Subject: Wind-up walking toy for the desk

Hello,

We make small clockwork toys and sell them through gift shops. We would like a wind-up spring walking toy for grown-ups' desks, one that throws sparks from its tail as it walks. It has no battery and carries nothing but itself. People buy such a thing for its works, so spring and gears should stay in view.

One winding should take it at least 1.5 m across a desk, and it should walk over a pencil 7 mm thick lying in its way. When it is let go fully wound it must not throw itself on its back. It should wind from either side, with the left hand or the right. People always give one last push, so a hand that turns a quarter harder than the full spring must break nothing.

For the box, please keep it within 115 mm long, 105 mm wide and 70 mm high, standing run down, and within 50 g. Nothing of ours or anyone else's has to fit onto it.

We plan 60,000 a year. It is a cheap product, bought on impulse, and cost matters more than a long life. We have our own press and moulding tools. Each toy is put together by hand at a bench with small hand presses, so pieces have to drop into a nest one after another. Nobody has time to adjust or fit anything afterwards, and we don't want loose screws on the bench.

Could you send us a design with the numbers behind it?

Kind regards

**Design reasoning**

**What one winding has to pay for**

The brief allows 50 g; I work with an estimate of 45 g, which weighs 0.44 N. The spring must lift that weight at every step for 1.5 m and turn a spark wheel as well. The second load case is the hand, which may put in 1.25 times the full spring torque. The third is the first second after release, when the spring is strongest and the toy may jump.

**Four legs on each hub, in a trot**

Cranked legs on linkages would add pivots at every leg. I put four bent wire legs on each of four turning hubs instead. A boot reaches 18.5 mm from its axle.

Two diagonal boots carry the toy, and it can lean on a third that reaches less far down. With three legs on a hub that boot would be 7 mm short, and the spark idler and the tail would sink to about 4.5 mm above the desk, too low for the pencil. With four it is 4.1 mm short.

The phase between hubs decides the range. With the two hubs on an axle set 45 degrees apart and diagonal hubs together, a boot takes the weight on its toe, about 6.3 mm ahead of its axle. That needs 0.44 × 6.3 = 2.8 N mm at the axles, or 14 at the spring. With all four in step the boots would land 9.0 mm ahead and need 20 at the spring, and the run would end near 1.8 m. The trot wins. Flats on the axle tips set the phase on each axle and the assembly nest sets it between the two, so nobody has to judge it.

**Axles 45 mm apart**

A main gear of 45 teeth drives axle pinions of 9, a step-up of 5. Meshed directly at module 0.5, the axles would stand 27 mm apart and the legs, which need 37 mm, would collide. An idler of 19 teeth on each side moves the axles out to 45 mm. Both still turn the same way. The idlers run on brass stub rivets in one wall, because through shafts would cross the spring.

**An open spring**

A spring in a barrel needs extra pieces and hides the works. An open spiral of hard stainless strip, 6 × 0.2 mm and about 850 mm long, lies along the far wall and opens upward. It gives 190,000 × 0.004 × 2π / 850 = 5.6 N mm a turn. After 9.6 turns it lies solid on a 9.8 mm drum at 54 N mm, and 54 × 6 / (6 × 0.2²) = 1,350 MPa. An estimate for the worst coil is 1,620, against a proof stress of 1,700 with the strip stress relieved. That margin is thin for an estimate: samples must be checked for set before release, and the drum made thicker if they take any.

The outer end is a tongue curled round a bar in the front wall. It swivels as the coils close, so the strip pulls straight. The inner end hooks into a raked slot in a die-cast zinc hub on a square 2.5 mm arbor. A moulded pawl plate clicks inside the main gear during winding and pushes it during the run.

**Two keys and a hard hand**

One key at each end of the arbor serves either hand. They stand outside the legs, which sets the width. Their wings are 21 mm across. Wings of 29.6 mm would let the fingers push 0.7 times as hard, but one pointing down would come within about 4 mm of the desk when the toy leans, and strike the pencil. They are stamped from 0.9 mm half-hard steel, and their sockets are crimped on. At 1.25 × 54 = 68 N mm the neck, 3.75 × 0.9 mm where it is weakest, sees about 80 MPa in shear; the steel yields at 310 MPa in tension. The spring's eye pulls with 68 / 8.7 = 7.8 N, which bends the tongue to about 330 MPa.

**Sparks from a weak motor**

The striker must run fast, so a train from the rear axle turns it 6.8 times for each turn of the legs and 34 times for each turn of the arbor. That gearing also multiplies the drag. A lighter presses its flint on with some newtons; at 3 N and a friction coefficient of 0.5, the arbor would need 3 × 0.5 × 3 × 34 = 153 N mm. The toy would stall.

I use a soft toy flint, 2.4 × 5 mm, pressed on with 0.3 N by a small torsion spring. While it runs I expect 0.22 N, which costs 11 N mm at the arbor, or 15 with the train's losses. The striker has 36 sharp saw teeth. It is metal injection moulded in 42CrMo4 and hardened, since machining those teeth on every piece would cost too much for a toy.

**Keeping it on its feet**

A foot leaves the desk when ω²r exceeds gravity, above about 220 rpm at 18.5 mm. The flint's drag is the same at every speed, so it can't hold the legs back; I estimate over 2,000 rpm without a governor. A fan would need room and a faster shaft. A zinc pallet, rocked to and fro by seven long teeth on the transfer gear, brakes with the square of the speed and takes almost nothing at a stall. It shares the spark idler's sleeve and needs no shaft of its own.

**Frame, gears and how they are made**

The frame is a channel and a side plate of 0.5 mm DC01, 87.5 mm long, with walls 14.6 mm over their outer faces. Both come from progressive dies, which punch the bearings as plain holes, the front axle's in a short collar. Outward lips stiffen the long edges. Four tabs fold over the side plate and replace screws.

Gears are moulded, acetal against nylon at every mesh. Where a sleeve end runs against a wall, the gate lies off that end or in a notch, so its stub can't take up the end play. Axles are headed from stainless wire with a collar that stops the gear. Legs are bent wire with flattened roots; a TPE boot is moulded on each, then an ABS hub over four of them. Near and far hubs are opposite hands, which costs a second mould. Only the flint is bought ready-made. There are no cables.

**One piece after another in a nest**

The channel lies on its far wall with the pivot post riveted in. The spring, hub, arbor, main gear and pawl plate go in as one motor, and the tongue is curled. The spark gears, pallet, axles, stop pin, flint spring and flint lever follow. A comb holds the shafts upright while the side plate, carrying both idlers, comes down. Shafts are pointed and of several lengths, and sliding teeth are bevelled, so they enter a few at a time. Then the tabs are folded, the journals oiled, and spacers, hubs and keys fitted. The striker stays dry. The toy isn't made to be opened, and the flint is glued in.

**Check against the brief**

- Size: met, about 101 × 93 × 61 mm against 115 × 105 × 70.
- Mass: met on the estimate of 45 g; to be weighed.
- Range of 1.5 m: to be tested. (54 − 29) / 5.6 = 4.5 useful turns, or 22 turns of the legs, at most 2.5 m without slip.
- Pencil of 7 mm: room for it under the toy is met by calculation; the climb is to be tested. On a level trot the gears clear the desk by 10.1 mm and a key wing pointing down by 11.2 mm. When the toy leans on a third boot, 4.1 mm short, both come lower. The arbor stands 23.2 mm up on the two long boots. The wing's tip hangs 10.7 mm below it, 44 mm to one side and 2 mm behind, so it clears 23.2 − 10.7 − 4.1 × (44 + 2) / 45 = 8.3 mm. The spark idler stands 12.6 mm up on the two long boots, 46 mm behind the middle of the axles and 6 mm to one side, so it clears 12.6 − 4.1 × (46 + 6) / 45 = 7.9 mm; the tail clears more. With four legs on a hub the boots follow each other closely, and whether they still climb the pencil only a trial can show; the torque for that lift must be worked out first.
- Staying upright: to be tested. I expect 310 to 540 rpm for a moment after a full winding, so it will hop at first. Keeping it under 220 rpm takes (310 / 220)² = 2 to (540 / 220)² = 6 times the pallet's inertia, so the pallet must be made heavier before that test.
- Sparks: to be tested. The striker's rim moves at about 0.4 m/s in mid-run and the flint force is low, so the shower may be thin; if it is, the flint spring must press harder, at the cost of range.
- Either hand: met, with a key at each end of the arbor.
- A quarter harder on the key: met by calculation at the key's neck (80 MPa against 310 / √3 = 179) and the spring's eye (330 against 1,700); the coils' thin margin stays open, and the crimped sockets are to be tested.
- Works in view: met for the spring, the main gear and the step-up wheel; the walls hide most of the smaller gears from the side, so windows must be cut in them between the bearings. The open coils can also collect fluff.
- Bench assembly without screws or adjustment: met in the layout. 60,000 a year: not shown until the bench time for each toy is worked out. With 70 pieces, labour is the main cost risk.
- Cheap product: not costed. Pieces and labour must be priced before release, the zinc castings and the striker by outside makers.

design.py (build123d, millimetres) builds the pieces and their assembly, and ends with product, the parts list, where each made piece names the folder of its shop programs. Its other words: bodies: what moves as one, the first standing still; joins: how the copies of a body hold; joints: a tree, each at 0 in the pose drawn; holds_by: the pair that keeps a setting, or hand, or load; stops: copies that meet at the end of a range; couples: gears, screws, belts and cables; followers: pushed along until they touch; rolls: how it runs on the floor; springs: their two ends; order: each copy with the way it comes from, and how far; show: about six seconds of the product at work; along: threaded on before the wire is fixed; pushed: stays until it is moved on; wobbles: wheels off centre; bends: pressed aside as the other moves; limbs: a latch, tab or flap that bends as part of its piece; yearly: how many are made in a year; spec: the ratings, loads, sizes and flows of such a product. Part 1 of 2:

FILE: design.py
"""Pieces are laid out in the side view: x runs from the front wall to the tail, y up from the
underside of the frame, z across toward the near key."""
from math import acos, asin, atan2, cos, degrees, dist, pi, radians, sin, sqrt, tan
from typing import NamedTuple

from build123d import *


def polar(radius, angle, about=(0, 0)):
    return (about[0] + radius * cos(radians(angle)), about[1] + radius * sin(radians(angle)))


def bearing(a, b):
    return degrees(atan2(b[1] - a[1], b[0] - a[0]))


class Gear(NamedTuple):
    """Involute teeth at 20 degrees; shift and addendum in modules."""
    module: float
    teeth: int
    shift: float = 0.0
    addendum: float = 1.0

    @property
    def pitch_r(self):
        return self.module * self.teeth / 2

    @property
    def tip_r(self):
        return self.pitch_r + self.module * (self.shift + self.addendum)

    @property
    def root_r(self):
        return self.pitch_r + self.module * (self.shift - DEDENDUM)


def centres(a, b):
    return a.pitch_r + b.pitch_r


# Gear train
PRESSURE_ANGLE = 20
TOOTH_THINNING = 0.1  # in modules, off every tooth
DEDENDUM = 1.4  # in modules: the tips stay off the roots through the whole play of the bearings
TOOTH_LEAD = 0.4  # bevel on the ends of teeth that slide into mesh
MAIN = Gear(0.5, 45, 0.25, 0.85)
IDLER = Gear(0.5, 19, -0.25)
AXLE_PINION = Gear(0.5, 9, 0.25)
TAKE_OFF = Gear(0.4, 34, -0.1)
STEP_UP_PINION = Gear(0.4, 16, 0.1)
STEP_UP_WHEEL = Gear(0.4, 32, -0.3)
TRANSFER_PINION = Gear(0.4, 14, 0.3)  # a plain idler
SPARK_IDLER = Gear(0.4, 24, -0.3, 1.05)
STRIKER_PINION = Gear(0.4, 10, 0.3, 0.95)

# Shaft centres
ARBOR = (26.6, 8.1)
IDLER_DROP, AXLE_DROP, STEP_UP_RISE = 11.2, 13, 31  # slopes of the centre lines, degrees
FRONT_IDLER = polar(centres(MAIN, IDLER), 180 + IDLER_DROP, ARBOR)
REAR_IDLER = polar(centres(MAIN, IDLER), -IDLER_DROP, ARBOR)
FRONT_AXLE = polar(centres(IDLER, AXLE_PINION), 180 + AXLE_DROP, FRONT_IDLER)
REAR_AXLE = polar(centres(IDLER, AXLE_PINION), -AXLE_DROP, REAR_IDLER)
STEP_UP = polar(centres(TAKE_OFF, STEP_UP_PINION), STEP_UP_RISE, REAR_AXLE)
TRANSFER = polar(centres(STEP_UP_WHEEL, TRANSFER_PINION), -34, STEP_UP)
LOW_SHAFT = polar(centres(TRANSFER_PINION, SPARK_IDLER), -5.5, TRANSFER)
STRIKER = polar(centres(SPARK_IDLER, STRIKER_PINION), 90, LOW_SHAFT)
PIVOT = (81.7, 2.5)
STOP = (84.5, 4.9)

# Frame
SHEET, BEND_R = 0.5, 0.3
CORNER = SHEET + BEND_R
FRAME_L = 87.5
FRAME_H = 11.6
WALL_OUT = 7.3
WALL_IN = WALL_OUT - SHEET
TOP_LIP, BOTTOM_LIP = 0.9, 1.3  # beyond the wall
LIP_SETBACK = 1.9  # from the channel's ends
TABS = ((CORNER, 3.0), (8.2, FRAME_H - CORNER))  # heights of the two tabs on each end wall
TAB_L, TAB_R = 2.7, 0.9
CLASP, CLASP_L, CLASP_GAP = (3.2, 8.0), 3.9, 0.1  # the side plate's tab on the front wall
WINDOWS, WINDOW_W = ((2.8, 4.1), (6.1, 7.5)), 3.6
FINGER_SLIT = 0.6  # frees the far end of the finger between the windows
SADDLE_Y, SADDLE_Z = 9.9, -0.2  # the lowered edge beside the mainspring
ANCHOR_TOP = 8.8  # behind the strip the wall ends in a narrow bar, on which the spring's eye swivels
NICK_W, NICK_H = 1.2, 0.5
COLLAR_H = 0.5
HOLE_PLAY = 0.1  # two gears part by this much at most, and still mesh with a contact ratio of 1.2
END_PLAY = 0.2
INSIDE = WALL_IN - END_PLAY  # where sleeves and shoulders end
DRAFT, CAST_DRAFT = 0.6, 1.0
LEAD_IN = 0.2
ROOT_R = 0.3  # at the foot of a moulded sleeve
GATE_WELL_W, GATE_WELL_H = 1.4, 0.5  # sinks a gate's vestige below the end of a sleeve that runs against a face

# Shafts
AXLE_D, AXLE_L = 1.8, 42
AXLE_SEAT_D, AXLE_SEAT_TO = 2.0, WALL_OUT + COLLAR_H  # gear seat and journals; a spacer stops on the step
AXLE_COLLAR_D, AXLE_COLLAR_T = 3.0, 0.6  # the gear is pressed home on it, and it runs against the far wall
AXLE_TIP_D, AXLE_TIP_L, AXLE_FLAT = 1.6, 3.6, 0.5  # inside a hub; the flat, this far off the axis, clocks the legs
STEP_UP_SHAFT_D, STEP_UP_SHAFT_L, SHAFT_D, SHAFT_L = 1.5, 18, 1.2, 17
POINT_R, POINT_L = 0.25, 0.5  # the cone that finds a shaft's hole
ARBOR_SQUARE, ARBOR_R, ARBOR_L = 2.5, 0.5, 68
KEY_NOTCH, KEY_NOTCH_DEPTH = (26.8, 32.1), 0.25  # across one face at each end, for the key's crimp
STAKE_W, STAKE_H, STAKE_L = 1.2, 0.3, 0.35  # lugs that hold the spring hub at both ends
GRIP = 0.06  # interference of a moulded bore

# Mainspring: EN 10151 1.4310 +C1900 with round edges, proof stress 1700 MPa or more once it is stress relieved
STRIP_W, STRIP_Z = 6, -3.6
STRIP_T = 0.2
TONGUE_W = 3.2
HOOK_R, EYE_ANGLE = 0.9, 300  # the tongue is curled shut round the anchor bar
SEATED = 0.02  # play where the strip lies on a face
RISE_ARCS = ((10, 7), (64, 20), (31, 30), (20, 33), (25, 90))  # radius and angle, up to the rearmost point
COILS = ((4.9, 42.9, 48.8), (6.5, 38.8, 46.3), (9.5, 33.8, 43.8), (12.7, 28.7, 41.2), (15.2, 24.6, 39.0),
         (17.1, 21.4, 37.0), (18.8, 18.2, 35.0), (20.1, 15.8, 33.2))  # front, top and rear of each coil
LAST_COIL_GAP = 0.2  # off the drum, opposite the inner hook
INNER_HOOK_AT, INNER_HOOK_ANGLE, INNER_HOOK_L = -80, 110, 0.7  # raked so that the pull draws it into the hub

# Spring hub, main gear and ratchet
JOURNAL_D, JOURNAL_END = 4.1, 8.0
DRUM_D, DRUM_TO = 9.8, -0.3  # the strip lies solid on it before it reaches its proof stress
POCKET_R, POCKET_W, POCKET_DEPTH, POCKET_AT, POCKET_ARC = 3.2, 1.5, 4.5, 90, 210  # cores the drum out
HUB_FLANGE_D, HUB_FLANGE_T = 13, 1.0
SLOT_W = 1.0
SQUARE_PLAY, STAKE_RECESS_D, STAKE_RECESS_H = 0.04, 3.8, 0.6  # the hub slides on the arbor
SEAT_D, SEAT_PLAY = 5.2, 0.1
MAIN_Z = (3.2, 5.7)
MAIN_BOSS_D = 7.6
RECESS_Z = 4.3
RATCHET_TEETH, RATCHET_TIP_R, RATCHET_ROOT_R = 24, 7.5, 8.2
PAWL_Z = (4.4, 6.2)
PAWL_BOSS_D, PAWL_DISC_R = 6.0, 3.7
PAWL_OUTER_R, PAWL_W = 7.2, 1.35
PAWL_HEEL, PAWL_ROOT, PAWL_NECK, PAWL_TIP = 18, 40, 120, 140  # angles along an arm
PAWL_GRIP_TO = 6.0  # the bore grips the arbor so far, and slides on it under the journal, which a press would swell

# Keys: EN 10139 DC01 +C390, half-hard strip of 310 MPa, which still crimps; the neck bears 0.18 N m, three times the spring
KEY_T = 0.9
KEY_PLAY = 0.1  # of the socket until it is crimped
CRIMP_W = 2.3  # the band that is pressed into the arbor's notch
KEY_Z = 41.7  # middle of the wing
WING_L, NIB_W = 21, 4.6  # short enough to pass over a pencil when the toy leans
LOBE = ((9.0, 2.5), (5.2, 4.8), (1.5, 3.1))  # outer end, crown and waist of a lobe's edge
EYE_X, EYE_L, EYE_H = 5.3, 6.2, 3.8
PUPIL_R, PUPIL_Y = 1.5, 0.6
SOCKET_Y = (-13.6, -6.6)  # from the middle of the wing; a punch's width clear of the lobe
SOCKET_SEAM = 0.1
STEM_EDGE = -2.5  # the stem stands a little beyond the socket's last side
NECK = (3.0, -4.5)  # where a lobe runs into the neck

# Idlers
IDLER_Z, IDLER_BOSS_D = (3.3, 6.2), 5.6
RIVET_HEAD_D, RIVET_HEAD_T, RIVET_SHOULDER_D = 4.6, 0.6, 3.4
RIVET_TAIL_D, RIVET_BORE_Z = 2.1, 5.9
RIVET_BORE_D = 1.4
EYELET_RIM, EYELET_H, EYELET_STOCK = 0.45, 0.4, 0.35

# Axle gears and spark gears
PINION_FROM = 2.6
AXLE_SLEEVE_D = 3.8
TAKE_OFF_Z = (0.8, 2.0)
STEP_UP_Z, STEP_UP_PINION_TO, STEP_UP_SLEEVE_D = (-1.3, 0.2), 2.9, 3.4
FAR_MESH_Z = (-5.8, -4.3)
TRANSFER_GAP = 0.6  # between the transfer gear's drum and the wheels on either side
TRANSFER_DRUM_D = 2 * TRANSFER_PINION.tip_r + 0.2
SLEEVE_D = 3.1
SPACER_D, SPACER_L = 5, 2.4

# Governor: a pallet that rocks on the spark idler's sleeve and flutters on the transfer gear
ESCAPE_TEETH, ESCAPE_TO = TRANSFER_PINION.teeth // 2, 6.0  # every other tooth of the near pinion runs on
ESCAPE_FLOOR_R, ESCAPE_GAP_R = 2.2, 0.8  # the floor of a gap ends the pallet's swing
PALLET_Z, PALLET_EYE_D, PALLET_SHOULDER_D = (1.8, 6.4), 4.8, 4.0
PALLET_SPAN = 2.5 * 360 / ESCAPE_TEETH  # one nose rides a tooth while the other dips into a gap
PALLET_NOSE_AT, PALLET_BACK_AT = 2.95, 5.4  # from the transfer shaft, in mid swing
PALLET_FLANK, PALLET_FLANK_ANGLE, PALLET_NOSE_R = 1.7, 45, 0.2
PALLET_CORNER_R, PALLET_NECK_R = 0.4, 2.0
PALLET_SWING, PALLET_REST = 7, -1.2  # each way from the middle, and where it lies on a tooth, degrees

# Legs
HUB_D, HUB_L, HUB_FROM = 8, 8, 16.6
HUB_NOSE_R, HUB_EDGE_R = 1.6, 0.5
LEG_Z, LEGS = 22.7, 4
HUB_GRIP = 0.02  # on the plain wire
WIRE_D = 1.2
LEG_ROOT_R, PADDLE_L = 1.4, 1.0  # the flattened root that keys a leg in its hub, clear of its neighbours
PADDLE_W, PADDLE_T, PADDLE_RUN_OUT = 1.96 * WIRE_D, 0.4 * WIRE_D, 1.2 * WIRE_D
HIP_R, HIP_ANGLE, HIP_BEND_R = 8.4, 46, 1.4
SHIN_L, KNEE_ANGLE, KNEE_BEND_R, TOE_L = 8.4, 112, 2.0, 6.0  # between the corners of the centre line
BOOT_D, BOOT_MOUTH_D, BOOT_LIP_R = 3.7, 3.4, 0.6

# Spark unit
STRIKER_D, STRIKER_Z, STRIKER_TEETH, STRIKER_TOOTH_H = 6, (-2.2, 4.6), 36, 0.25
STRIKER_BOSS_D, STRIKER_BOSS_H = 4.6, 0.4
STRIKER_FLANGE_D, STRIKER_FLANGE_T = 6.3, 0.8
STEM_D, STEM_FLATS = 2.9, 2.5
FLINT_D, FLINT_L, FLINT_Z = 2.4, 5, 1.2  # a soft toy flint, in the lighter size 2.4 x 5
HEAD, HEAD_R, LEVER_Z = (80.2, 10.2), 2.4, (-2.2, 5.0)
LEVER_EYE_D, LEVER_WEB, LEVER_PLAY = 4.2, 1.6, 0.15
FLINT_SOCKET_D = FLINT_D + 0.15  # with room for the adhesive
LUG, LUG_D, LUG_L = (78.9, 9.3), 1.4, 3.0
PIVOT_D, PIVOT_END, PIVOT_DOME_H = 2.2, 8.2, 0.5
PIVOT_SHOULDER_D, PIVOT_TAIL_D, PIVOT_BORE_D = 3.0, 1.8, 1.2  # the hollow tail is rolled over the far wall
STOP_D, STOP_BODY_D, STOP_END = 1.7, 2.4, 8.8
COIL_WIRE, COIL_R, COIL_PITCH, COIL_TURNS, COIL_FROM = 0.4, 2.0, 0.55, 6, -6.4
COIL_PRELOAD, COIL_LEGS = 45, (4.0, 7.6)  # 2.2 N mm, which is 0.3 N on the flint

ARBOR_TURN = 37
AXLE_TURNS = ((FRONT_AXLE, 65.4), (REAR_AXLE, 110.4))  # where the flats face; diagonal hubs step together
LIFT = 13.87  # the toy stands level, on one boot of each hub
POSE = Pos(0, 0, LIFT) * Plane.YZ.location

ACROSS = (0, 0, 1)
UP = (Align.CENTER, Align.CENTER, Align.MIN)
LOW_CORNER = (Align.MIN, Align.MIN)


# Shared sketches and features

class Path:
    """A centre line of straights and arcs, as a bending machine runs it; a positive angle turns left."""

    def __init__(self, start, heading):
        self.at, self.heading, self.moves = start, heading, []

    def feed(self, length):
        self.moves.append((self.at, self.heading, length, 0, 0))
        self.at = polar(length, self.heading, self.at)
        return self

    def bend(self, radius, angle):
        side = 90 if angle > 0 else -90
        self.moves.append((self.at, self.heading, radius * radians(abs(angle)), radius, angle))
        self.at = polar(radius, self.heading + angle - side, polar(radius, self.heading + side, self.at))
        self.heading += angle
        return self

    @property
    def length(self):
        return sum(move[2] for move in self.moves)

    def edges(self, offset=0.0):
        """The line itself, or its parallel on the left."""
        edges = []
        for at, heading, length, radius, angle in self.moves:
            start = polar(offset, heading + 90, at)
            if angle:
                side = 90 if angle > 0 else -90
                centre = polar(radius, heading + side, at)
                points = [polar(dist(centre, start), heading - side + angle * k / 2, centre) for k in range(3)]
                edges.append(Edge.make_three_point_arc(*points))
            else:
                edges.append(Edge.make_line(start, polar(length, heading, start)))
        return edges

    def band(self, thickness):
        """The section of a strip that follows the line."""
        left, right = self.edges(thickness / 2), self.edges(-thickness / 2)
        ends = [Edge.make_line(left[0] @ 0, right[0] @ 0), Edge.make_line(left[-1] @ 1, right[-1] @ 1)]
        return Face(Wire(left + right + ends))


def toothed(gear, z):
    """The outline of a spur gear at height z, with one tooth on +x and rounded roots."""
    alpha = radians(PRESSURE_ANGLE)
    base_r = gear.pitch_r * cos(alpha)
    thickness = gear.module * (pi / 2 + 2 * gear.shift * tan(alpha) - TOOTH_THINNING)

    def half_angle(radius):
        roll = acos(min(base_r / radius, 1))
        return degrees(thickness / (2 * gear.pitch_r) + tan(alpha) - alpha - tan(roll) + roll)

    working_r = gear.root_r + gear.module / 4
    foot_r = max(base_r, working_r)
    flank = [(r, half_angle(r)) for r in (foot_r, (foot_r + gear.tip_r) / 2, gear.tip_r)]
    pitch, foot, edges = 360 / gear.teeth, half_angle(foot_r), []
    for k in range(gear.teeth):
        rising = [polar(r, k * pitch - a) for r, a in flank]
        falling = [polar(r, k * pitch + a) for r, a in reversed(flank)]
        root = [polar(working_r, k * pitch + foot), polar(gear.root_r, (k + 0.5) * pitch), polar(working_r, (k + 1) * pitch - foot)]
        edges += [Edge.make_three_point_arc(*points) for points in (rising, falling, root)]
        edges.append(Edge.make_line(rising[-1], falling[0]))
        if foot_r > working_r:
            edges += [Edge.make_line(falling[-1], root[0]), Edge.make_line(root[-1], polar(foot_r, (k + 1) * pitch - foot))]
    return Pos(0, 0, z) * Face(Wire(edges))


def half_section(outline, centre=(0, 0)):
    """A sketch of (radius, height) corners, to be revolved about a shaft."""
    return Face(Wire.make_polygon([(centre[0] + r, centre[1], z) for r, z in outline]))


def sleeve(diameter, root, end, draft=DRAFT, blend=0.0, lead_in=0.0, centre=(0, 0)):
    """The half section of a round sleeve that tapers from its root, with a blend at its foot or a lead-in at its end."""
    r, side = diameter / 2, 1 if end > root else -1
    tip_r = r - abs(end - root) * tan(radians(draft))
    foot = [(r + blend, root), (r + 0.3 * blend, root + side * 0.3 * blend), (r, root + side * blend)] if blend else [(r, root)]
    tip = [(tip_r, end - side * lead_in), (tip_r - lead_in / 2, end)] if lead_in else [(tip_r, end)]
    return half_section([(0, root), *foot, *tip, (0, end)], centre)


def round_bore(diameter, start, end):
    """The half section of a through bore with a lead-in at each mouth."""
    r = diameter / 2
    return half_section([(0, start), (r + LEAD_IN, start), (r, start + LEAD_IN), (r, end - LEAD_IN), (r + LEAD_IN, end), (0, end)])


def shaft_bore(diameter):
    """The half section of a long gear's bore, which grips the shaft in its far half and opens by the draft in the near half."""
    r, flare = (diameter - GRIP) / 2, INSIDE * tan(radians(DRAFT))
    return half_section([(0, -INSIDE), (r + LEAD_IN, -INSIDE), (r, LEAD_IN - INSIDE), (r, 0), (r + GRIP, LEAD_IN), (r + GRIP + flare, INSIDE), (0, INSIDE)])


def tooth_lead(gear, z, side):
    """The half section that bevels the tooth ends at height z, which face toward side."""
    outer = gear.tip_r + TOOTH_LEAD
    return half_section([(gear.tip_r - TOOTH_LEAD, z), (outer, z), (outer, z - side * 2 * TOOTH_LEAD)])


def gate_well(diameter, z):
    """The notch across one wall of a sleeve's far end, in which the gate lies."""
    with BuildSketch(Plane.XY.offset(z), mode=Mode.PRIVATE) as notch:
        Rectangle(GATE_WELL_W, diameter / 2 + ROOT_R, align=(Align.CENTER, Align.MIN))
    return notch.sketch


def arbor_section(z, less=0.0, turn=0):
    with BuildSketch(Plane.XY.offset(z), mode=Mode.PRIVATE) as section:
        RectangleRounded(ARBOR_SQUARE - less, ARBOR_SQUARE - less, ARBOR_R - less / 2, rotation=turn)
    return section.sketch


def stem_section(z, less=0.0):
    """The striker's seat: round with two flats."""
    with BuildSketch(Plane.XY.offset(z), mode=Mode.PRIVATE) as section:
        Circle((STEM_D - less) / 2)
        Rectangle(STEM_FLATS - less, STEM_D, mode=Mode.INTERSECT)
    return section.sketch


# Frame

WALL_HOLES = [(ARBOR, JOURNAL_D + HOLE_PLAY), (REAR_AXLE, AXLE_SEAT_D + HOLE_PLAY), (STEP_UP, STEP_UP_SHAFT_D + HOLE_PLAY),
              (TRANSFER, SHAFT_D + HOLE_PLAY), (LOW_SHAFT, SHAFT_D + HOLE_PLAY), (STRIKER, SHAFT_D + HOLE_PLAY),
              (STOP, STOP_D + HOLE_PLAY)]
FAR_HOLES = [*WALL_HOLES, (PIVOT, PIVOT_TAIL_D + HOLE_PLAY)]
NEAR_HOLES = [*WALL_HOLES, (PIVOT, PIVOT_D + HOLE_PLAY), (FRONT_IDLER, RIVET_TAIL_D + HOLE_PLAY), (REAR_IDLER, RIVET_TAIL_D + HOLE_PLAY)]
COLLAR_BORE = AXLE_SEAT_D + HOLE_PLAY
MID_R = BEND_R + SHEET / 2


def lipped_wall(side, start, end, holes):
    """A long wall between its two lips, with its holes and the front axle's collar; side is 1 near, -1 far."""
    with BuildPart(mode=Mode.PRIVATE) as wall:
        section = Path((side * (WALL_OUT + BOTTOM_LIP), SHEET / 2), 90 + side * 90).feed(BOTTOM_LIP - BEND_R).bend(MID_R, -side * 90)
        section.feed(FRAME_H - 2 * CORNER).bend(MID_R, -side * 90).feed(TOP_LIP - BEND_R)
        with BuildSketch(Plane.ZY.offset(-start)):
            add(section.band(SHEET))
        extrude(amount=end - start, dir=(1, 0, 0))
        face = Plane.XY.offset(side * WALL_OUT)
        with BuildSketch(face):
            with Locations(FRONT_AXLE):
                Circle((COLLAR_BORE + SHEET) / 2)
        extrude(amount=side * COLLAR_H)
        with BuildSketch(face):
            for centre, diameter in [*holes, (FRONT_AXLE, COLLAR_BORE)]:
                with Locations(centre):
                    Circle(diameter / 2)
        extrude(amount=COLLAR_H, both=True, mode=Mode.SUBTRACT)
    return wall.part


def tab(line, low, high, radius):
    """A tab that follows a line drawn from above (x along, y across), with two round corners at its free end."""
    with BuildPart(mode=Mode.PRIVATE) as piece:
        with BuildSketch(Plane.XZ.offset(-low)):
            add(line.band(SHEET))
        extrude(amount=high - low, dir=(0, 1, 0))
        if radius:
            tip = Vector(line.at[0], (low + high) / 2, line.at[1])
            end = min(piece.faces(), key=lambda f: (f.center() - tip).length)
            fillet(end.edges().sort_by(SortBy.LENGTH)[:2], radius)
    return piece.part


TAB_ROOT = WALL_OUT - BEND_R  # where an end wall's tabs begin to bend
FRONT_EDGE = WALL_IN - 0.08  # the front wall's edge lies in the bend of the side plate's clasp
TAB_FLAT = TAB_L - CORNER
SADDLE = [(-WALL_OUT - SHEET, SADDLE_Y), (-WALL_IN, SADDLE_Y), (-WALL_IN, ANCHOR_TOP), (SADDLE_Z, ANCHOR_TOP), (SADDLE_Z, SADDLE_Y),
          (SADDLE_Z + FRAME_H - SADDLE_Y, FRAME_H), (-WALL_OUT - SHEET, FRAME_H)]  # across and up
SLIT = (STRIP_Z - WINDOW_W / 2, sum(WINDOWS[0]) / 2, STRIP_Z - WINDOW_W / 2 + FINGER_SLIT, sum(WINDOWS[1]) / 2)  # two corners


def make_frame_channel(folded=True):
    """The far wall with both end walls; its four tabs stand straight until the side plate is on."""
    with BuildPart() as channel:
        add(lipped_wall(-1, LIP_SETBACK, FRAME_L - LIP_SETBACK, FAR_HOLES))
        plan = Path((SHEET / 2, FRONT_EDGE), -90).feed(FRONT_EDGE + WALL_OUT - CORNER).bend(MID_R, 90).feed(LIP_SETBACK - CORNER)
        add(tab(plan, CORNER, FRAME_H - CORNER, 0))
        plan = Path((FRAME_L - SHEET / 2, WALL_IN), -90).feed(WALL_IN + WALL_OUT - CORNER).bend(MID_R, -90).feed(LIP_SETBACK - CORNER)
        add(tab(plan, CORNER, FRAME_H - CORNER, 0))
        for x, edge, turn in ((SHEET / 2, FRONT_EDGE, -90), (FRAME_L - SHEET / 2, WALL_IN, 90)):
            line = Path((x, edge), 90).feed(TAB_ROOT - edge)
            line = line.bend(MID_R, turn).feed(TAB_FLAT) if folded else line.feed(MID_R * pi / 2 + TAB_FLAT)
            for low, high in TABS:
                add(tab(line, low, high, TAB_R))
        with BuildSketch(Plane.ZY):  # the front wall: anchor windows, saddle and nick
            for low, high in WINDOWS:
                with Locations((STRIP_Z, (low + high) / 2)):
                    RectangleRounded(WINDOW_W, high - low, SHEET / 2)
            with Locations(SLIT[:2]):
                Rectangle(FINGER_SLIT, SLIT[3] - SLIT[1], align=LOW_CORNER)
            Polygon(*SADDLE, align=None)
            Polygon((-NICK_W / 2, CORNER), (NICK_W / 2, CORNER), (0, CORNER + NICK_H), align=None)
        extrude(amount=CORNER, dir=(1, 0, 0), mode=Mode.SUBTRACT)
    return channel.part


def make_side_plate():
    with BuildPart() as plate:
        add(lipped_wall(1, CORNER, FRAME_L - CORNER, NEAR_HOLES))
        wall = WALL_IN + SHEET / 2
        clasp = Path((CORNER, wall), 180).feed(CORNER + CLASP_GAP - BEND_R).bend(MID_R, 90).feed(CLASP_L - CORNER)
        add(tab(clasp, *CLASP, TAB_R))
        add(tab(Path((FRAME_L - CORNER, wall), 0).feed(CORNER), *CLASP, 0))  # lies between the rear tabs
    return plate.part


# Motor

HUB_COIL_R = (DRUM_D + STRIP_T) / 2 + SEATED
FLANGE_TO = DRUM_TO + HUB_FLANGE_T
NOSE_R = HOOK_R - STRIP_T / 2 - SEATED  # the edge of the hub's slot, round which the inner hook lies
EYE_CENTRE = (SHEET / 2, WINDOWS[1][1] + sqrt(NOSE_R ** 2 - (SHEET / 2) ** 2))
EYE_ROOT = polar(HOOK_R, 180, EYE_CENTRE)
TONGUE_L = HOOK_R * radians(EYE_ANGLE)
SHOULDER_R = (STRIP_W - TONGUE_W) / 2
NOTCH_W, NOTCH_L = 2 * STRIP_W, TONGUE_L + 3 * SHOULDER_R
NOTCHES = [(EYE_ROOT[0], EYE_ROOT[1] + SHOULDER_R - NOTCH_L / 2, STRIP_Z + side * (TONGUE_W + NOTCH_W) / 2) for side in (1, -1)]


def mainspring_line():
    """From the root of the eye to the tip of the inner hook, run down."""
    line = Path(EYE_ROOT, 90).feed(SHOULDER_R)
    for radius, angle in RISE_ARCS:
        line.bend(radius, -angle)
    hook_at, last_r = ARBOR_TURN + INNER_HOOK_AT, HUB_COIL_R + LAST_COIL_GAP / 2
    x, y = polar(-LAST_COIL_GAP / 2, hook_at, ARBOR)
    for front, top, rear in (*COILS, (x - last_r, y + last_r, x + last_r)):
        radius = (rear - front) / 2
        span, drop = line.at[0] - front, line.at[1] - (top - radius)
        line.bend((span + drop) / 2, -90).bend((span - drop) / 2, -90).bend(radius, -180)
    return line.bend(last_r, hook_at).bend(HOOK_R, -INNER_HOOK_ANGLE).feed(INNER_HOOK_L)


def make_mainspring(curled=True):
    """The eye swivels on its bar as the coils close, so the strip pulls straight and lies over no edge."""
    tongue = Path(EYE_ROOT, -90).bend(HOOK_R, EYE_ANGLE) if curled else Path(EYE_ROOT, -90).feed(TONGUE_L)
    with BuildPart() as spring:
        with BuildSketch(Plane.XY.offset(STRIP_Z)):
            add(mainspring_line().band(STRIP_T))
        extrude(amount=STRIP_W / 2, both=True)
        with BuildSketch(*[Plane.ZY.shift_origin((0, y, z)).offset(-x) for x, y, z in NOTCHES]):  # the shoulders of the tongue
            RectangleRounded(NOTCH_W, NOTCH_L, SHOULDER_R)
        extrude(amount=STRIP_T, both=True, mode=Mode.SUBTRACT)
        with BuildSketch(Plane.XY.offset(STRIP_Z)):
            add(tongue.band(STRIP_T))
        extrude(amount=TONGUE_W / 2, both=True)
    return spring.part


ARBOR_FACE = ARBOR_SQUARE / 2
STAKE_FLOOR = PAWL_Z[0] - STAKE_RECESS_H
NOTCH_PLANES = (Plane.YZ, Plane(origin=(0, 0, 0), x_dir=(1, 0, 0), z_dir=(0, 1, 0)))  # near and far end, a quarter turn apart


def make_arbor(staked=True):
    with BuildPart() as arbor:
        extrude(arbor_section(0), amount=ARBOR_L / 2, both=True)
        ends = arbor.edges().group_by(Axis.Z)
        chamfer(ends[0] + ends[-1], LEAD_IN)
        with BuildSketch(*NOTCH_PLANES):
            with Locations((ARBOR_FACE - KEY_NOTCH_DEPTH, KEY_NOTCH[0])):
                Rectangle(ARBOR_FACE, KEY_NOTCH[1] - KEY_NOTCH[0], align=LOW_CORNER)
        extrude(amount=ARBOR_SQUARE, both=True, mode=Mode.SUBTRACT)
        if staked:  # each lug is ploughed up out of the dent behind it
            for height, start, mode in ((STAKE_H, 0, Mode.ADD), (-STAKE_H / 2, STAKE_L, Mode.SUBTRACT)):
                with BuildSketch(Plane.XZ):
                    for z, side in ((STAKE_FLOOR, 1), (-JOURNAL_END, -1)):
                        foot = z + side * start
                        Polygon(*[(ARBOR_FACE + r, foot + side * h) for r, h in ((0, 0), (height, 0), (0, STAKE_L + start))][::side], align=None)
                    mirror(about=Plane.YZ)
                extrude(amount=STAKE_W / 2, both=True, mode=mode)
    return arbor.part


def make_spring_hub(broached=True):
    """Far journal, spring drum with its slot, flange, and the seat on which the main gear turns."""
    drum_r, recess_r = DRUM_D / 2, STAKE_RECESS_D / 2
    with BuildPart() as hub:
        slot = Path(polar((DRUM_D + SLOT_W) / 2, INNER_HOOK_AT), INNER_HOOK_AT - 90).bend(NOSE_R + SLOT_W / 2, -INNER_HOOK_ANGLE).feed(INNER_HOOK_L)
        with BuildSketch(Plane.XY.offset(DRUM_TO)):
            Circle(drum_r)
            add(slot.band(SLOT_W), mode=Mode.SUBTRACT)
            with Locations(slot.at):
                Circle(SLOT_W / 2, mode=Mode.SUBTRACT)
        extrude(amount=INSIDE + DRUM_TO, taper=CAST_DRAFT)
        mirror(about=Plane.XY.offset(DRUM_TO), mode=Mode.REPLACE)
        revolve(half_section([(drum_r - 2 * LEAD_IN, -INSIDE), (drum_r, -INSIDE), (drum_r, 3 * LEAD_IN - INSIDE)]), Axis.Z, mode=Mode.SUBTRACT)
        with BuildSketch(Plane.XY.offset(-INSIDE)):
            SlotArc(Edge.make_three_point_arc(*[polar(POCKET_R, POCKET_AT + k * POCKET_ARC / 2) for k in (-1, 0, 1)]), POCKET_W)
        extrude(amount=POCKET_DEPTH, dir=ACROSS, taper=2 * CAST_DRAFT, mode=Mode.SUBTRACT)
        revolve(sleeve(JOURNAL_D, -INSIDE, -JOURNAL_END, CAST_DRAFT, lead_in=2 * LEAD_IN), Axis.Z)
        revolve(sleeve(HUB_FLANGE_D, DRUM_TO, FLANGE_TO, CAST_DRAFT), Axis.Z)
        revolve(sleeve(SEAT_D, FLANGE_TO, PAWL_Z[0], CAST_DRAFT, blend=ROOT_R, lead_in=2 * LEAD_IN), Axis.Z)
        revolve(half_section([(0, STAKE_FLOOR), (recess_r - LEAD_IN, STAKE_FLOOR), (recess_r, PAWL_Z[0]), (0, PAWL_Z[0])]), Axis.Z, mode=Mode.SUBTRACT)
        if broached:
            extrude(arbor_section(-JOURNAL_END, -SQUARE_PLAY), amount=JOURNAL_END + PAWL_Z[0], mode=Mode.SUBTRACT)
    return hub.part


def make_main_gear():
    with BuildPart() as gear:
        extrude(toothed(MAIN, MAIN_Z[0]), amount=MAIN_Z[1] - MAIN_Z[0], dir=ACROSS)
        boss_end = FLANGE_TO + END_PLAY
        revolve(sleeve(MAIN_BOSS_D, MAIN_Z[0], boss_end, blend=ROOT_R), Axis.Z)
        with BuildSketch(Plane.XY.offset(RECESS_Z)):  # the ratchet ring
            pitch = 360 / RATCHET_TEETH
            Polygon(*[polar(r, k * pitch + a) for k in range(RATCHET_TEETH)
                      for r, a in ((RATCHET_ROOT_R, 0), (RATCHET_TIP_R, 0), (RATCHET_TIP_R, pitch / 8))], align=None)
        extrude(amount=MAIN_Z[1] - RECESS_Z, mode=Mode.SUBTRACT)
        revolve(round_bore(SEAT_D + SEAT_PLAY, boss_end, RECESS_Z), Axis.Z, mode=Mode.SUBTRACT)
        extrude(gate_well(MAIN_BOSS_D, boss_end), amount=GATE_WELL_H, mode=Mode.SUBTRACT)
    return gear.part


def make_pawl_plate():
    """Two springy arms that push the ratchet ring, and the arbor's near journal."""
    inner_r, spoke_r = PAWL_OUTER_R - PAWL_W, PAWL_DISC_R - 0.5
    with BuildSketch(mode=Mode.PRIVATE) as arm:
        with BuildLine():
            Polyline(polar(inner_r, PAWL_ROOT), polar(spoke_r, PAWL_ROOT), polar(spoke_r, -PAWL_HEEL), polar(PAWL_OUTER_R, PAWL_HEEL))
            CenterArc((0, 0), PAWL_OUTER_R, PAWL_HEEL, PAWL_NECK - PAWL_HEEL)
            Polyline(polar(PAWL_OUTER_R, PAWL_NECK), polar(RATCHET_ROOT_R - 0.05, PAWL_TIP), polar(inner_r + 0.6, PAWL_TIP))
            TangentArc(polar(inner_r, PAWL_NECK), polar(inner_r + 0.6, PAWL_TIP), tangent=polar(1, PAWL_NECK + 90))
            CenterArc((0, 0), inner_r, PAWL_NECK, PAWL_ROOT - PAWL_NECK)
        make_face()
    with BuildPart() as plate:
        with BuildSketch(Plane.XY.offset(PAWL_Z[0])) as outline:
            Circle(PAWL_DISC_R)
            with PolarLocations(0, 2):
                add(arm.sketch)
            fillet([v for v in outline.vertices() if abs(bearing((0, 0), tuple(v)) % 180 - PAWL_ROOT) < 0.1], 0.6)
        extrude(amount=PAWL_Z[1] - PAWL_Z[0])
        revolve(sleeve(PAWL_BOSS_D, PAWL_Z[1], INSIDE, blend=ROOT_R), Axis.Z)
        revolve(sleeve(JOURNAL_D, INSIDE, JOURNAL_END, lead_in=2 * LEAD_IN), Axis.Z)
        extrude(arbor_section(PAWL_Z[0], GRIP, ARBOR_TURN), amount=PAWL_GRIP_TO - PAWL_Z[0], mode=Mode.SUBTRACT)
        extrude(arbor_section(PAWL_GRIP_TO, -SQUARE_PLAY, ARBOR_TURN), amount=JOURNAL_END - PAWL_GRIP_TO, mode=Mode.SUBTRACT)
        chamfer(plate.faces().sort_by(Axis.Z)[0].inner_wires()[0].edges(), LEAD_IN)
    return plate.part


SOCKET_FLAT = ARBOR_SQUARE - 2 * ARBOR_R
SOCKET_LAST = ARBOR_SQUARE - ARBOR_R - SOCKET_SEAM  # the side that closes on the stem
CRIMPS = ((KEY_NOTCH[1] - CRIMP_W, KEY_NOTCH[1]), (ARBOR_L / 2, KEY_Z + SOCKET_Y[1]))  # in the notch, and beyond the arbor's end


def key_wing():
    """The mask: two lobes with an eye in each, and the stem that runs down to form one side of the socket."""
    (end_x, end_y), (crown_x, crown_y), (waist_x, waist_y) = LOBE
    waist, relief = (0, waist_y - KEY_T / 2), SOCKET_Y[1] + KEY_T
    with BuildSketch(mode=Mode.PRIVATE) as eye:
        with BuildLine():
            for side in (1, -1):
                ThreePointArc((-EYE_L / 2, 0), (0, side * EYE_H / 2), (EYE_L / 2, 0))
        make_face()
        with Locations((0, PUPIL_Y)):
            Circle(PUPIL_R, mode=Mode.SUBTRACT)
        fillet(eye.vertices(), KEY_T / 3)
    with BuildSketch(mode=Mode.PRIVATE) as wing:
        with BuildLine():
            Polyline(waist, (0, NECK[1]), NECK)
            ThreePointArc(NECK, (crown_x, -crown_y), (end_x, -end_y))
            Polyline((end_x, -end_y), (WING_L / 2, -NIB_W / 2), (WING_L / 2, NIB_W / 2), (end_x, end_y))
            ThreePointArc((end_x, end_y), (crown_x, crown_y), (waist_x, waist_y))
            TangentArc(waist, (waist_x, waist_y), tangent=(1, 0))
        make_face()
        fillet([v for v in wing.vertices() if v.X > crown_x], 2 * KEY_T / 3)
        with Locations((EYE_X, 0)):
            add(eye.sketch, mode=Mode.SUBTRACT)
        mirror(about=Plane.YZ)
        Polygon((-NECK[0], NECK[1]), (-NECK[0], SOCKET_Y[1] - KEY_T), (STEM_EDGE, SOCKET_Y[0]), (SOCKET_FLAT / 2, SOCKET_Y[0]),
                (SOCKET_FLAT / 2, relief), NECK, align=None)
    return wing.sketch


def make_key(crimped=True):
    """The wing lies on z = 0; the socket is wrapped in three bends round the arbor, which runs along y."""
    mid_r = ARBOR_R + KEY_T / 2 + (0 if crimped else KEY_PLAY / 2)
    wrap = Path((SOCKET_FLAT / 2, KEY_T / 2), 0)
    for length in (SOCKET_FLAT, SOCKET_FLAT, SOCKET_LAST):
        wrap.bend(mid_r, 90).feed(length)
    with BuildPart() as key:
        extrude(key_wing(), amount=KEY_T, dir=ACROSS)
        with BuildSketch(Plane.XZ.offset(-SOCKET_Y[0])):
            add(wrap.band(KEY_T))
        extrude(amount=SOCKET_Y[1] - SOCKET_Y[0], dir=(0, 1, 0))
        if crimped:  # two bands of the last side are pressed in, which lock the key both ways
            for face, height, mode in ((-ARBOR_FACE, SOCKET_LAST, Mode.ADD), (-ARBOR_FACE - KEY_T, ARBOR_SQUARE + KEY_T, Mode.SUBTRACT)):
                with BuildSketch(Plane.XY.offset(KEY_T + SOCKET_SEAM)):
                    for start, end in CRIMPS:
                        with Locations((face, start - KEY_Z)):
                            Rectangle(KEY_NOTCH_DEPTH, end - start, align=LOW_CORNER)
                extrude(amount=height, mode=mode)
    return key.part


# Leg drive

def make_idler():
    with BuildPart() as gear:
        extrude(toothed(IDLER, IDLER_Z[0]), amount=IDLER_Z[1] - IDLER_Z[0], dir=ACROSS)
        revolve(tooth_lead(IDLER, IDLER_Z[0], -1), Axis.Z, mode=Mode.SUBTRACT)
        revolve(sleeve(IDLER_BOSS_D, IDLER_Z[1], INSIDE, blend=ROOT_R), Axis.Z)
        revolve(round_bore(RIVET_SHOULDER_D + HOLE_PLAY, IDLER_Z[0], INSIDE), Axis.Z, mode=Mode.SUBTRACT)
    return gear.part


def hollow_tail(diameter, bore_d, rolled):
    """Radius and height round a rivet's tail, from the inner face of its wall to the floor of its bore."""
    tail, bore, top = diameter / 2, bore_d / 2, WALL_OUT + EYELET_H
    rim = tail + EYELET_RIM
    if rolled:
        end = [(tail, WALL_OUT), (rim, WALL_OUT), (rim, top - 0.15), (rim - 0.15, top), (tail + 0.1, top), (bore, WALL_OUT - 0.1)]
    else:
        end = [(tail, top + EYELET_STOCK), (bore, top + EYELET_STOCK)]
    return [(tail, WALL_IN), *end, (bore, RIVET_BORE_Z + LEAD_IN), (0, RIVET_BORE_Z)]


def rivet_outline(rolled=True):
    """Radius and height round the idler rivet, from the middle of its head."""
    neck = IDLER_Z[0] - END_PLAY
    head, shoulder = RIVET_HEAD_D / 2, RIVET_SHOULDER_D / 2
    return [(0, neck - RIVET_HEAD_T), (head - LEAD_IN, neck - RIVET_HEAD_T), (head, neck - RIVET_HEAD_T + LEAD_IN), (head, neck),
            (shoulder, neck), (shoulder, WALL_IN), *hollow_tail(RIVET_TAIL_D, RIVET_BORE_D, rolled)]


def make_idler_rivet(rolled=True):
    with BuildPart() as rivet:
        revolve(half_section(rivet_outline(rolled)), Axis.Z)
    return rivet.part


def shaft_outline(diameter, length):
    r, end = diameter / 2, length / 2
    return [(0, -end), (r - POINT_R, -end), (r, POINT_L - end), (r, end - POINT_L), (r - POINT_R, end), (0, end)]


GEAR_STOP = AXLE_COLLAR_T - INSIDE
AXLE_TIP_FROM = AXLE_L / 2 - AXLE_TIP_L
AXLE_STEP = (AXLE_SEAT_D - AXLE_D) / 2
SPACER_FROM = AXLE_SEAT_TO + AXLE_STEP + GRIP / 2 - LEAD_IN  # its lead-in seats on the axle's step


def axle_outline():
    """Each step is smaller than the bore that passes over it, so a gear or spacer meets no knurl but its own."""
    tip, r, seat, collar, end = AXLE_TIP_D / 2, AXLE_D / 2, AXLE_SEAT_D / 2, AXLE_COLLAR_D / 2, AXLE_L / 2
    near = [(seat, AXLE_SEAT_TO), (r, AXLE_SEAT_TO + AXLE_STEP), (r, AXLE_TIP_FROM - LEAD_IN), (tip, AXLE_TIP_FROM),
            (tip, end - POINT_L), (tip - POINT_R, end), (0, end)]
    return [*[(radius, -z) for radius, z in reversed(near)], (seat, -INSIDE), (collar, -INSIDE), (collar, GEAR_STOP), (seat, GEAR_STOP), *near]


def make_axle():
    """Both flats face +x."""
    with BuildPart() as axle:
        revolve(half_section(axle_outline()), Axis.Z)
        with Locations((AXLE_FLAT, 0, AXLE_TIP_FROM), (AXLE_FLAT, 0, -AXLE_L / 2)):
            Box(AXLE_D, AXLE_D, AXLE_TIP_L, align=(Align.MIN, Align.CENTER, Align.MIN), mode=Mode.SUBTRACT)
    return axle.part


def make_front_pinion():
    with BuildPart() as gear:
        extrude(toothed(AXLE_PINION, PINION_FROM), amount=INSIDE - PINION_FROM, dir=ACROSS)
        revolve(tooth_lead(AXLE_PINION, INSIDE, 1), Axis.Z, mode=Mode.SUBTRACT)
        revolve(sleeve(AXLE_SLEEVE_D, PINION_FROM, GEAR_STOP), Axis.Z)
        revolve(round_bore(AXLE_SEAT_D - GRIP, GEAR_STOP, INSIDE), Axis.Z, mode=Mode.SUBTRACT)
    return gear.part


def make_rear_gear():
    """The take-off wheel is bevelled toward the mainspring, so that it turns a stray coil aside."""
    with BuildPart() as gear:
        extrude(toothed(TAKE_OFF, TAKE_OFF_Z[0]), amount=TAKE_OFF_Z[1] - TAKE_OFF_Z[0], dir=ACROSS)
        extrude(toothed(AXLE_PINION, TAKE_OFF_Z[1]), amount=INSIDE - TAKE_OFF_Z[1], dir=ACROSS)
        revolve(tooth_lead(TAKE_OFF, TAKE_OFF_Z[0], -1), Axis.Z, mode=Mode.SUBTRACT)
        revolve(tooth_lead(AXLE_PINION, INSIDE, 1), Axis.Z, mode=Mode.SUBTRACT)
        revolve(sleeve(AXLE_SLEEVE_D, TAKE_OFF_Z[0], GEAR_STOP, blend=ROOT_R), Axis.Z)
        revolve(round_bore(AXLE_SEAT_D - GRIP, GEAR_STOP, INSIDE), Axis.Z, mode=Mode.SUBTRACT)
    return gear.part


def make_spacer():
    with BuildPart() as spacer:
        revolve(sleeve(SPACER_D, 0, SPACER_L), Axis.Z)
        fillet(spacer.edges().sort_by(Axis.Z)[-1], 0.3)
        revolve(round_bore(AXLE_D - GRIP, 0, SPACER_L), Axis.Z, mode=Mode.SUBTRACT)
    return spacer.part


LEG_PLANE = LEG_Z - HUB_FROM


def legs_in_hub(side):
    """The far hub holds its legs turned over, so that all toes trail the same way, and half a step on from the axle's flat."""
    turn = 90 - side * 90
    return [Pos(0, 0, LEG_PLANE) * Rot(0, 0, (turn + k * 360) / LEGS) * Rot(turn, 0, 0) for k in range(LEGS)]


def make_hub(side=1):
    """Moulded over the roots of its four legs; the inner face lies on z = 0, and the axle stops on the floor of the bore."""
    depth, mouth = AXLE_L / 2 - HUB_FROM, AXLE_TIP_FROM - HUB_FROM
    mouth_r, bore_r, flat = (AXLE_D + HOLE_PLAY) / 2, (AXLE_TIP_D - HUB_GRIP) / 2, AXLE_FLAT - HUB_GRIP / 2
    with BuildPart(mode=Mode.PRIVATE) as bore:
        revolve(half_section([(0, 0), (mouth_r + LEAD_IN, 0), (mouth_r, LEAD_IN), (mouth_r, mouth),
                              (bore_r, mouth + LEAD_IN), (bore_r, depth), (0, depth)]), Axis.Z)
        with BuildSketch(Plane.XZ):  # the flat, with a ramp that turns the axle into line
            Polygon((mouth_r, mouth), (mouth_r, depth), (flat, depth), (flat, mouth + POINT_L), align=None)
        extrude(amount=mouth_r, both=True, mode=Mode.SUBTRACT)
    with BuildPart() as hub:
        for end in (0, HUB_L):
            revolve(sleeve(HUB_D, LEG_PLANE, end), Axis.Z)
        fillet(hub.edges().sort_by(Axis.Z)[-1], HUB_NOSE_R)
        fillet(hub.edges().sort_by(Axis.Z)[0], HUB_EDGE_R)
        add(bore.part, mode=Mode.SUBTRACT)
        with Locations(*legs_in_hub(side)):
            add(make_leg(), mode=Mode.SUBTRACT)
    return hub.part


def make_far_hub():
    return make_hub(side=-1)


HIP_CUT = HIP_BEND_R * tan(radians(HIP_ANGLE / 2))
KNEE_CUT = KNEE_BEND_R * tan(radians(KNEE_ANGLE / 2))
SHIN_FLAT, TOE_FLAT = SHIN_L - HIP_CUT - KNEE_CUT, TOE_L - KNEE_CUT


def leg_line(start=LEG_ROOT_R):
    line = Path((start, 0), 0).feed(HIP_R - HIP_CUT - start).bend(HIP_BEND_R, HIP_ANGLE)
    return line.feed(SHIN_FLAT).bend(KNEE_BEND_R, -KNEE_ANGLE).feed(TOE_FLAT)


def swept(line, diameter):
    with BuildPart(mode=Mode.PRIVATE) as rod:
        path = Wire(line.edges())
        with BuildSketch(Plane(path @ 0, z_dir=path % 0)):
            Circle(diameter / 2)
        sweep(path=path)
    return rod.part


def make_leg():
    neck = LEG_ROOT_R + PADDLE_L
    with BuildPart() as leg:
        add(swept(leg_line(neck + PADDLE_RUN_OUT), WIRE_D))
        chamfer(leg.faces().filter_by(GeomType.PLANE).sort_by(Axis.X)[-1].edge(), LEAD_IN)
        with BuildSketch(Plane.YZ.offset(neck)) as paddle:
            SlotOverall(PADDLE_W, PADDLE_T)
        with BuildSketch(Plane.YZ.offset(neck + PADDLE_RUN_OUT)):
            Circle(WIRE_D / 2)
        loft(ruled=True)
        extrude(paddle.sketch, amount=-PADDLE_L)
    return leg.part


BOOT_ON_LEG = Location(polar(HIP_CUT, HIP_ANGLE, (HIP_R, 0)), HIP_ANGLE)


def make_boot():
    """Moulded over the knee of its leg; the mouth lies at the origin and the shin along +x."""
    toe = Path((SHIN_FLAT, 0), 0).bend(KNEE_BEND_R, -KNEE_ANGLE)
    with BuildPart() as boot:
        with Locations(Plane.YZ):
            Cone(BOOT_MOUTH_D / 2, BOOT_D / 2, SHIN_FLAT, align=UP)
        fillet(boot.edges().sort_by(Axis.X)[0], BOOT_LIP_R)
        with BuildSketch(Plane.YZ.offset(SHIN_FLAT)):
            Circle(BOOT_D / 2)
        revolve(axis=Axis((SHIN_FLAT, -KNEE_BEND_R, 0), (0, 0, -1)), revolution_arc=KNEE_ANGLE)
        with BuildSketch(Location(toe.at, toe.heading)):
            Rectangle(TOE_FLAT, BOOT_D / 2, align=LOW_CORNER)
            with BuildLine():
                rim = CenterArc((TOE_FLAT, 0), BOOT_D / 2, 0, 90)
                Polyline(rim @ 0, (TOE_FLAT, 0), rim @ 1)
            make_face()
        revolve(axis=Axis((*toe.at, 0), (*polar(1, toe.heading), 0)))
        add(BOOT_ON_LEG.inverse() * make_leg(), mode=Mode.SUBTRACT)
    return boot.part


# Spark drive

def make_step_up_shaft():
    with BuildPart() as shaft:
        revolve(half_section(shaft_outline(STEP_UP_SHAFT_D, STEP_UP_SHAFT_L)), Axis.Z)
    return shaft.part


def make_gear_shaft():
    with BuildPart() as shaft:
        revolve(half_section(shaft_outline(SHAFT_D, SHAFT_L)), Axis.Z)
    return shaft.part

def make_step_up_gear():
    with BuildPart() as gear:
        extrude(toothed(STEP_UP_WHEEL, STEP_UP_Z[0]), amount=STEP_UP_Z[1] - STEP_UP_Z[0], dir=ACROSS)
        extrude(toothed(STEP_UP_PINION, STEP_UP_Z[1]), amount=STEP_UP_PINION_TO - STEP_UP_Z[1], dir=ACROSS)
        revolve(sleeve(STEP_UP_SLEEVE_D, STEP_UP_PINION_TO, INSIDE), Axis.Z)
        revolve(sleeve(STEP_UP_SLEEVE_D, STEP_UP_Z[0], -INSIDE, blend=ROOT_R), Axis.Z)
        revolve(shaft_bore(STEP_UP_SHAFT_D), Axis.Z, mode=Mode.SUBTRACT)
        extrude(gate_well(STEP_UP_SLEEVE_D, -INSIDE), amount=GATE_WELL_H, mode=Mode.SUBTRACT)
    return gear.part


def make_transfer_gear():
    """Two like pinions on a drum, which carry the drive across from the step-up wheel to the spark idler, and the escape wheel."""
    drum = (FAR_MESH_Z[1] + TRANSFER_GAP, STEP_UP_Z[0] - TRANSFER_GAP)
    with BuildPart() as gear:
        revolve(sleeve(TRANSFER_DRUM_D, *drum), Axis.Z)
        for root, end, side in ((drum[0], FAR_MESH_Z[0], -1), (drum[1], ESCAPE_TO, 1)):
            extrude(toothed(TRANSFER_PINION, root), amount=end - root, dir=ACROSS)
            revolve(sleeve(SLEEVE_D, end, side * INSIDE, blend=ROOT_R), Axis.Z)
        with BuildSketch(Plane.XY.offset(STEP_UP_Z[1] + TRANSFER_GAP)):
            with PolarLocations(ESCAPE_FLOOR_R + ESCAPE_GAP_R, ESCAPE_TEETH):
                Circle(ESCAPE_GAP_R)
        extrude(amount=INSIDE, mode=Mode.SUBTRACT)
        revolve(tooth_lead(TRANSFER_PINION, ESCAPE_TO, 1), Axis.Z, mode=Mode.SUBTRACT)
        revolve(shaft_bore(SHAFT_D), Axis.Z, mode=Mode.SUBTRACT)
    return gear.part


def make_spark_idler():
    """The near sleeve steps down to the journal of the governor's pallet."""
    shoulder = PALLET_Z[0] - END_PLAY
    with BuildPart() as gear:
        extrude(toothed(SPARK_IDLER, FAR_MESH_Z[0]), amount=FAR_MESH_Z[1] - FAR_MESH_Z[0], dir=ACROSS)
        revolve(sleeve(PALLET_SHOULDER_D, FAR_MESH_Z[1], shoulder, blend=ROOT_R), Axis.Z)
        revolve(sleeve(SLEEVE_D, shoulder, INSIDE, lead_in=2 * LEAD_IN), Axis.Z)
        revolve(sleeve(SLEEVE_D, FAR_MESH_Z[0], -INSIDE, blend=ROOT_R), Axis.Z)
        revolve(shaft_bore(SHAFT_D), Axis.Z, mode=Mode.SUBTRACT)
        extrude(gate_well(SLEEVE_D, -INSIDE), amount=GATE_WELL_H, mode=Mode.SUBTRACT)
    return gear.part


def make_governor_pallet():
    """An anchor with two like noses, which the escape wheel throws to and fro in either sense; the wheel lies toward +x."""
    wheel, middle = (centres(TRANSFER_PINION, SPARK_IDLER), 0), sum(PALLET_Z) / 2
    nose_angle = 180 - PALLET_SPAN / 2
    nose = polar(PALLET_NOSE_AT, nose_angle, wheel)
    heel, toe = (polar(PALLET_FLANK, nose_angle + side * PALLET_FLANK_ANGLE, nose) for side in (1, -1))
    back = polar(PALLET_BACK_AT, bearing(wheel, toe), wheel)
    with BuildSketch(Plane.XY.offset(middle), mode=Mode.PRIVATE) as side_view:
        with BuildLine():
            Polyline(heel, nose, toe, back)
            mirror(about=Plane.XZ)
            for x, y in (heel, back):
                ThreePointArc((x, y), polar(dist(wheel, (x, y)), 180, wheel), (x, -y))
        make_face()
        Circle(PALLET_EYE_D / 2)
        for radius, *corners in ((PALLET_NOSE_R, nose), (PALLET_CORNER_R, heel, toe, back)):
            fillet([v for v in side_view.vertices() if any(dist((v.X, abs(v.Y)), corner) < 0.01 for corner in corners)], radius)
        fillet([v for v in side_view.vertices() if 0 < v.X < PALLET_EYE_D / 2], PALLET_NECK_R)
    with BuildPart() as pallet:
        extrude(side_view.sketch, amount=PALLET_Z[0] - middle, taper=CAST_DRAFT)
        revolve(sleeve(SLEEVE_D + HOLE_PLAY, middle, PALLET_Z[0], -CAST_DRAFT), Axis.Z, mode=Mode.SUBTRACT)
        mirror(about=Plane.XY.offset(middle))
    return pallet.part


def make_striker_pinion():
    """Pinion, flange and the flatted stem that carries the striker."""
    with BuildPart() as gear:
        extrude(toothed(STRIKER_PINION, -INSIDE), amount=STRIKER_Z[0] - STRIKER_FLANGE_T + INSIDE, dir=ACROSS)
        revolve(sleeve(STRIKER_FLANGE_D, STRIKER_Z[0] - STRIKER_FLANGE_T, STRIKER_Z[0]), Axis.Z)
        extrude(stem_section(STRIKER_Z[0]), amount=INSIDE - STRIKER_Z[0])
        chamfer(gear.edges().group_by(Axis.Z)[-1], LEAD_IN / 2)
        revolve(shaft_bore(SHAFT_D), Axis.Z, mode=Mode.SUBTRACT)
    return gear.part


SERRATIONS = [polar(STRIKER_D / 2 - depth, k * 360 / STRIKER_TEETH) for k in range(STRIKER_TEETH) for depth in (0, STRIKER_TOOTH_H)]


def make_striker():
    """A roller with sharp saw teeth, whose radial faces lead and cut the flint, and a boss toward the near wall."""
    middle, half = sum(STRIKER_Z) / 2, (STRIKER_Z[1] - STRIKER_Z[0]) / 2
    with BuildPart() as striker:
        with BuildSketch(Plane.XY.offset(middle)):
            Polygon(*SERRATIONS, align=None)
        extrude(amount=half, both=True)
        revolve(sleeve(STRIKER_BOSS_D, STRIKER_Z[1], STRIKER_Z[1] + STRIKER_BOSS_H, CAST_DRAFT), Axis.Z)
        extrude(stem_section(STRIKER_Z[0], GRIP), amount=2 * half + STRIKER_BOSS_H, mode=Mode.SUBTRACT)
        chamfer(striker.faces().sort_by(Axis.Z)[0].inner_wires()[0].edges(), LEAD_IN)
    return striker.part


# Flint

FLINT_BACK = (STRIKER[0] + STRIKER_D / 2 + FLINT_L, STRIKER[1], FLINT_Z)


def make_flint():
    with BuildPart() as flint:
        Cylinder(FLINT_D / 2, FLINT_L, align=UP)
        chamfer(flint.edges().filter_by(GeomType.CIRCLE), 0.1)
    return flint.part


def make_flint_lever():
    """A round head that holds the flint, a web down to the pivot sleeve, and a lug for the spring."""
    with BuildPart() as lever:
        with BuildSketch(Plane.XY.offset(FLINT_Z), mode=Mode.PRIVATE) as side_view:
            with Locations(HEAD):
                Circle(HEAD_R)
            SlotCenterPoint([(a + b) / 2 for a, b in zip(PIVOT, HEAD)], HEAD, LEVER_WEB)
        for end in LEVER_Z:
            extrude(side_view.sketch, amount=end - FLINT_Z, taper=CAST_DRAFT)
        for end in (INSIDE, LEVER_Z[0]):  # the bore is narrowest at the flint
            revolve(sleeve(LEVER_EYE_D, FLINT_Z, end, CAST_DRAFT, centre=PIVOT), Axis(PIVOT, ACROSS))
            revolve(sleeve(PIVOT_D + LEVER_PLAY, FLINT_Z, end, -CAST_DRAFT, centre=PIVOT), Axis(PIVOT, ACROSS), mode=Mode.SUBTRACT)
        revolve(sleeve(LUG_D, LEVER_Z[0], LEVER_Z[0] - LUG_L, CAST_DRAFT, centre=LUG), Axis(LUG, ACROSS))
        with BuildSketch(Plane(FLINT_BACK, z_dir=(-1, 0, 0))):
            Circle(FLINT_SOCKET_D / 2)
        extrude(amount=FLINT_L, mode=Mode.SUBTRACT)
    return lever.part


# The flint spring runs clockwise from its leg on the stop pin, round the pivot's shoulder, to its leg on the lug.
COIL_START = bearing(PIVOT, STOP) - degrees(acos((COIL_R + (STOP_BODY_D + COIL_WIRE) / 2) / dist(PIVOT, STOP)))
COIL_END = bearing(PIVOT, LUG) + degrees(acos((COIL_R + (LUG_D + COIL_WIRE) / 2) / dist(PIVOT, LUG)))
COIL_ANGLE = 360 * COIL_TURNS + (COIL_START - COIL_END) % 360
COIL_H = COIL_PITCH * COIL_ANGLE / 360
COIL_TIPS = ((*polar(COIL_LEGS[0], COIL_START + 90, polar(COIL_R, COIL_START, PIVOT)), COIL_FROM),
             (*polar(COIL_LEGS[1], COIL_END - 90, polar(COIL_R, COIL_END, PIVOT)), COIL_FROM + COIL_H))


def make_flint_spring():
    with BuildPart() as spring:
        coil = Pos(*PIVOT, COIL_FROM) * Rot(0, 0, COIL_START) * Edge.make_helix(COIL_PITCH, COIL_H, COIL_R, lefthand=True)
        path = Wire([Edge.make_line(COIL_TIPS[0], coil @ 0), coil, Edge.make_line(coil @ 1, COIL_TIPS[1])])
        with BuildSketch(Plane(path @ 0, z_dir=path % 0)):
            Circle(COIL_WIRE / 2)
        sweep(path=path, is_frenet=True)
    return spring.part


def pivot_outline(rolled=True):
    """A post that stands on its shoulder in the far wall; its domed end only passes through the side plate."""
    r, shoulder, step = PIVOT_D / 2, PIVOT_SHOULDER_D / 2, LEVER_Z[0] - END_PLAY
    tail = [(radius, -z) for radius, z in reversed(hollow_tail(PIVOT_TAIL_D, PIVOT_BORE_D, rolled))]
    dome = [(r * cos(radians(a)), PIVOT_END - PIVOT_DOME_H * (1 - sin(radians(a)))) for a in (0, 20, 40, 60)]
    return [*tail, (shoulder, -WALL_IN), (shoulder, step - LEAD_IN), (shoulder - LEAD_IN, step), (r, step), *dome, (0, PIVOT_END)]


def make_pivot_rivet(rolled=True):
    with BuildPart() as rivet:
        revolve(half_section(pivot_outline(rolled)), Axis.Z)
    return rivet.part


def make_stop_pin():
    with BuildPart() as pin:
        Cylinder(STOP_D / 2, 2 * STOP_END)
        fillet(pin.edges().filter_by(GeomType.CIRCLE), 0.3)
        Cylinder(STOP_BODY_D / 2, 2 * INSIDE)
    return pin.part


# Placing

def meshed(driver, centre, turn, follower, other):
    """The angle at which a follower's teeth fall into its driver's gaps."""
    line = bearing(centre, other)
    return line + 180 + (180 - (turn - line) * driver.teeth) / follower.teeth


MAIN_TURN = PAWL_TIP + 0.1
FRONT_IDLER_TURN = meshed(MAIN, ARBOR, MAIN_TURN, IDLER, FRONT_IDLER)
REAR_IDLER_TURN = meshed(MAIN, ARBOR, MAIN_TURN, IDLER, REAR_IDLER)
FRONT_TURN = meshed(IDLER, FRONT_IDLER, FRONT_IDLER_TURN, AXLE_PINION, FRONT_AXLE)
REAR_TURN = meshed(IDLER, REAR_IDLER, REAR_IDLER_TURN, AXLE_PINION, REAR_AXLE)
STEP_UP_TURN = meshed(TAKE_OFF, REAR_AXLE, REAR_TURN, STEP_UP_PINION, STEP_UP)
TRANSFER_TURN = meshed(STEP_UP_WHEEL, STEP_UP, STEP_UP_TURN, TRANSFER_PINION, TRANSFER)
LOW_TURN = meshed(TRANSFER_PINION, TRANSFER, TRANSFER_TURN, SPARK_IDLER, LOW_SHAFT)
STRIKER_TURN = meshed(SPARK_IDLER, LOW_SHAFT, LOW_TURN, STRIKER_PINION, STRIKER)


def on(centre, turn=0, z=0, side=1):
    """The place of a piece on a shaft; side -1 turns it to face the far way."""
    return POSE * Pos(*centre, side * z) * Rot(0, 0, turn) * Rot(90 - side * 90, 0, 0)


def point(x, y, z=0):
    return list((POSE * Pos(x, y, z)).position)


def way(x, y, z):
    return list(Vector(point(x, y, z)) - Vector(point(0, 0)))


HUB_PLACES = {side: [on(centre, turn, HUB_FROM, side) for centre, turn in AXLE_TURNS] for side in (1, -1)}
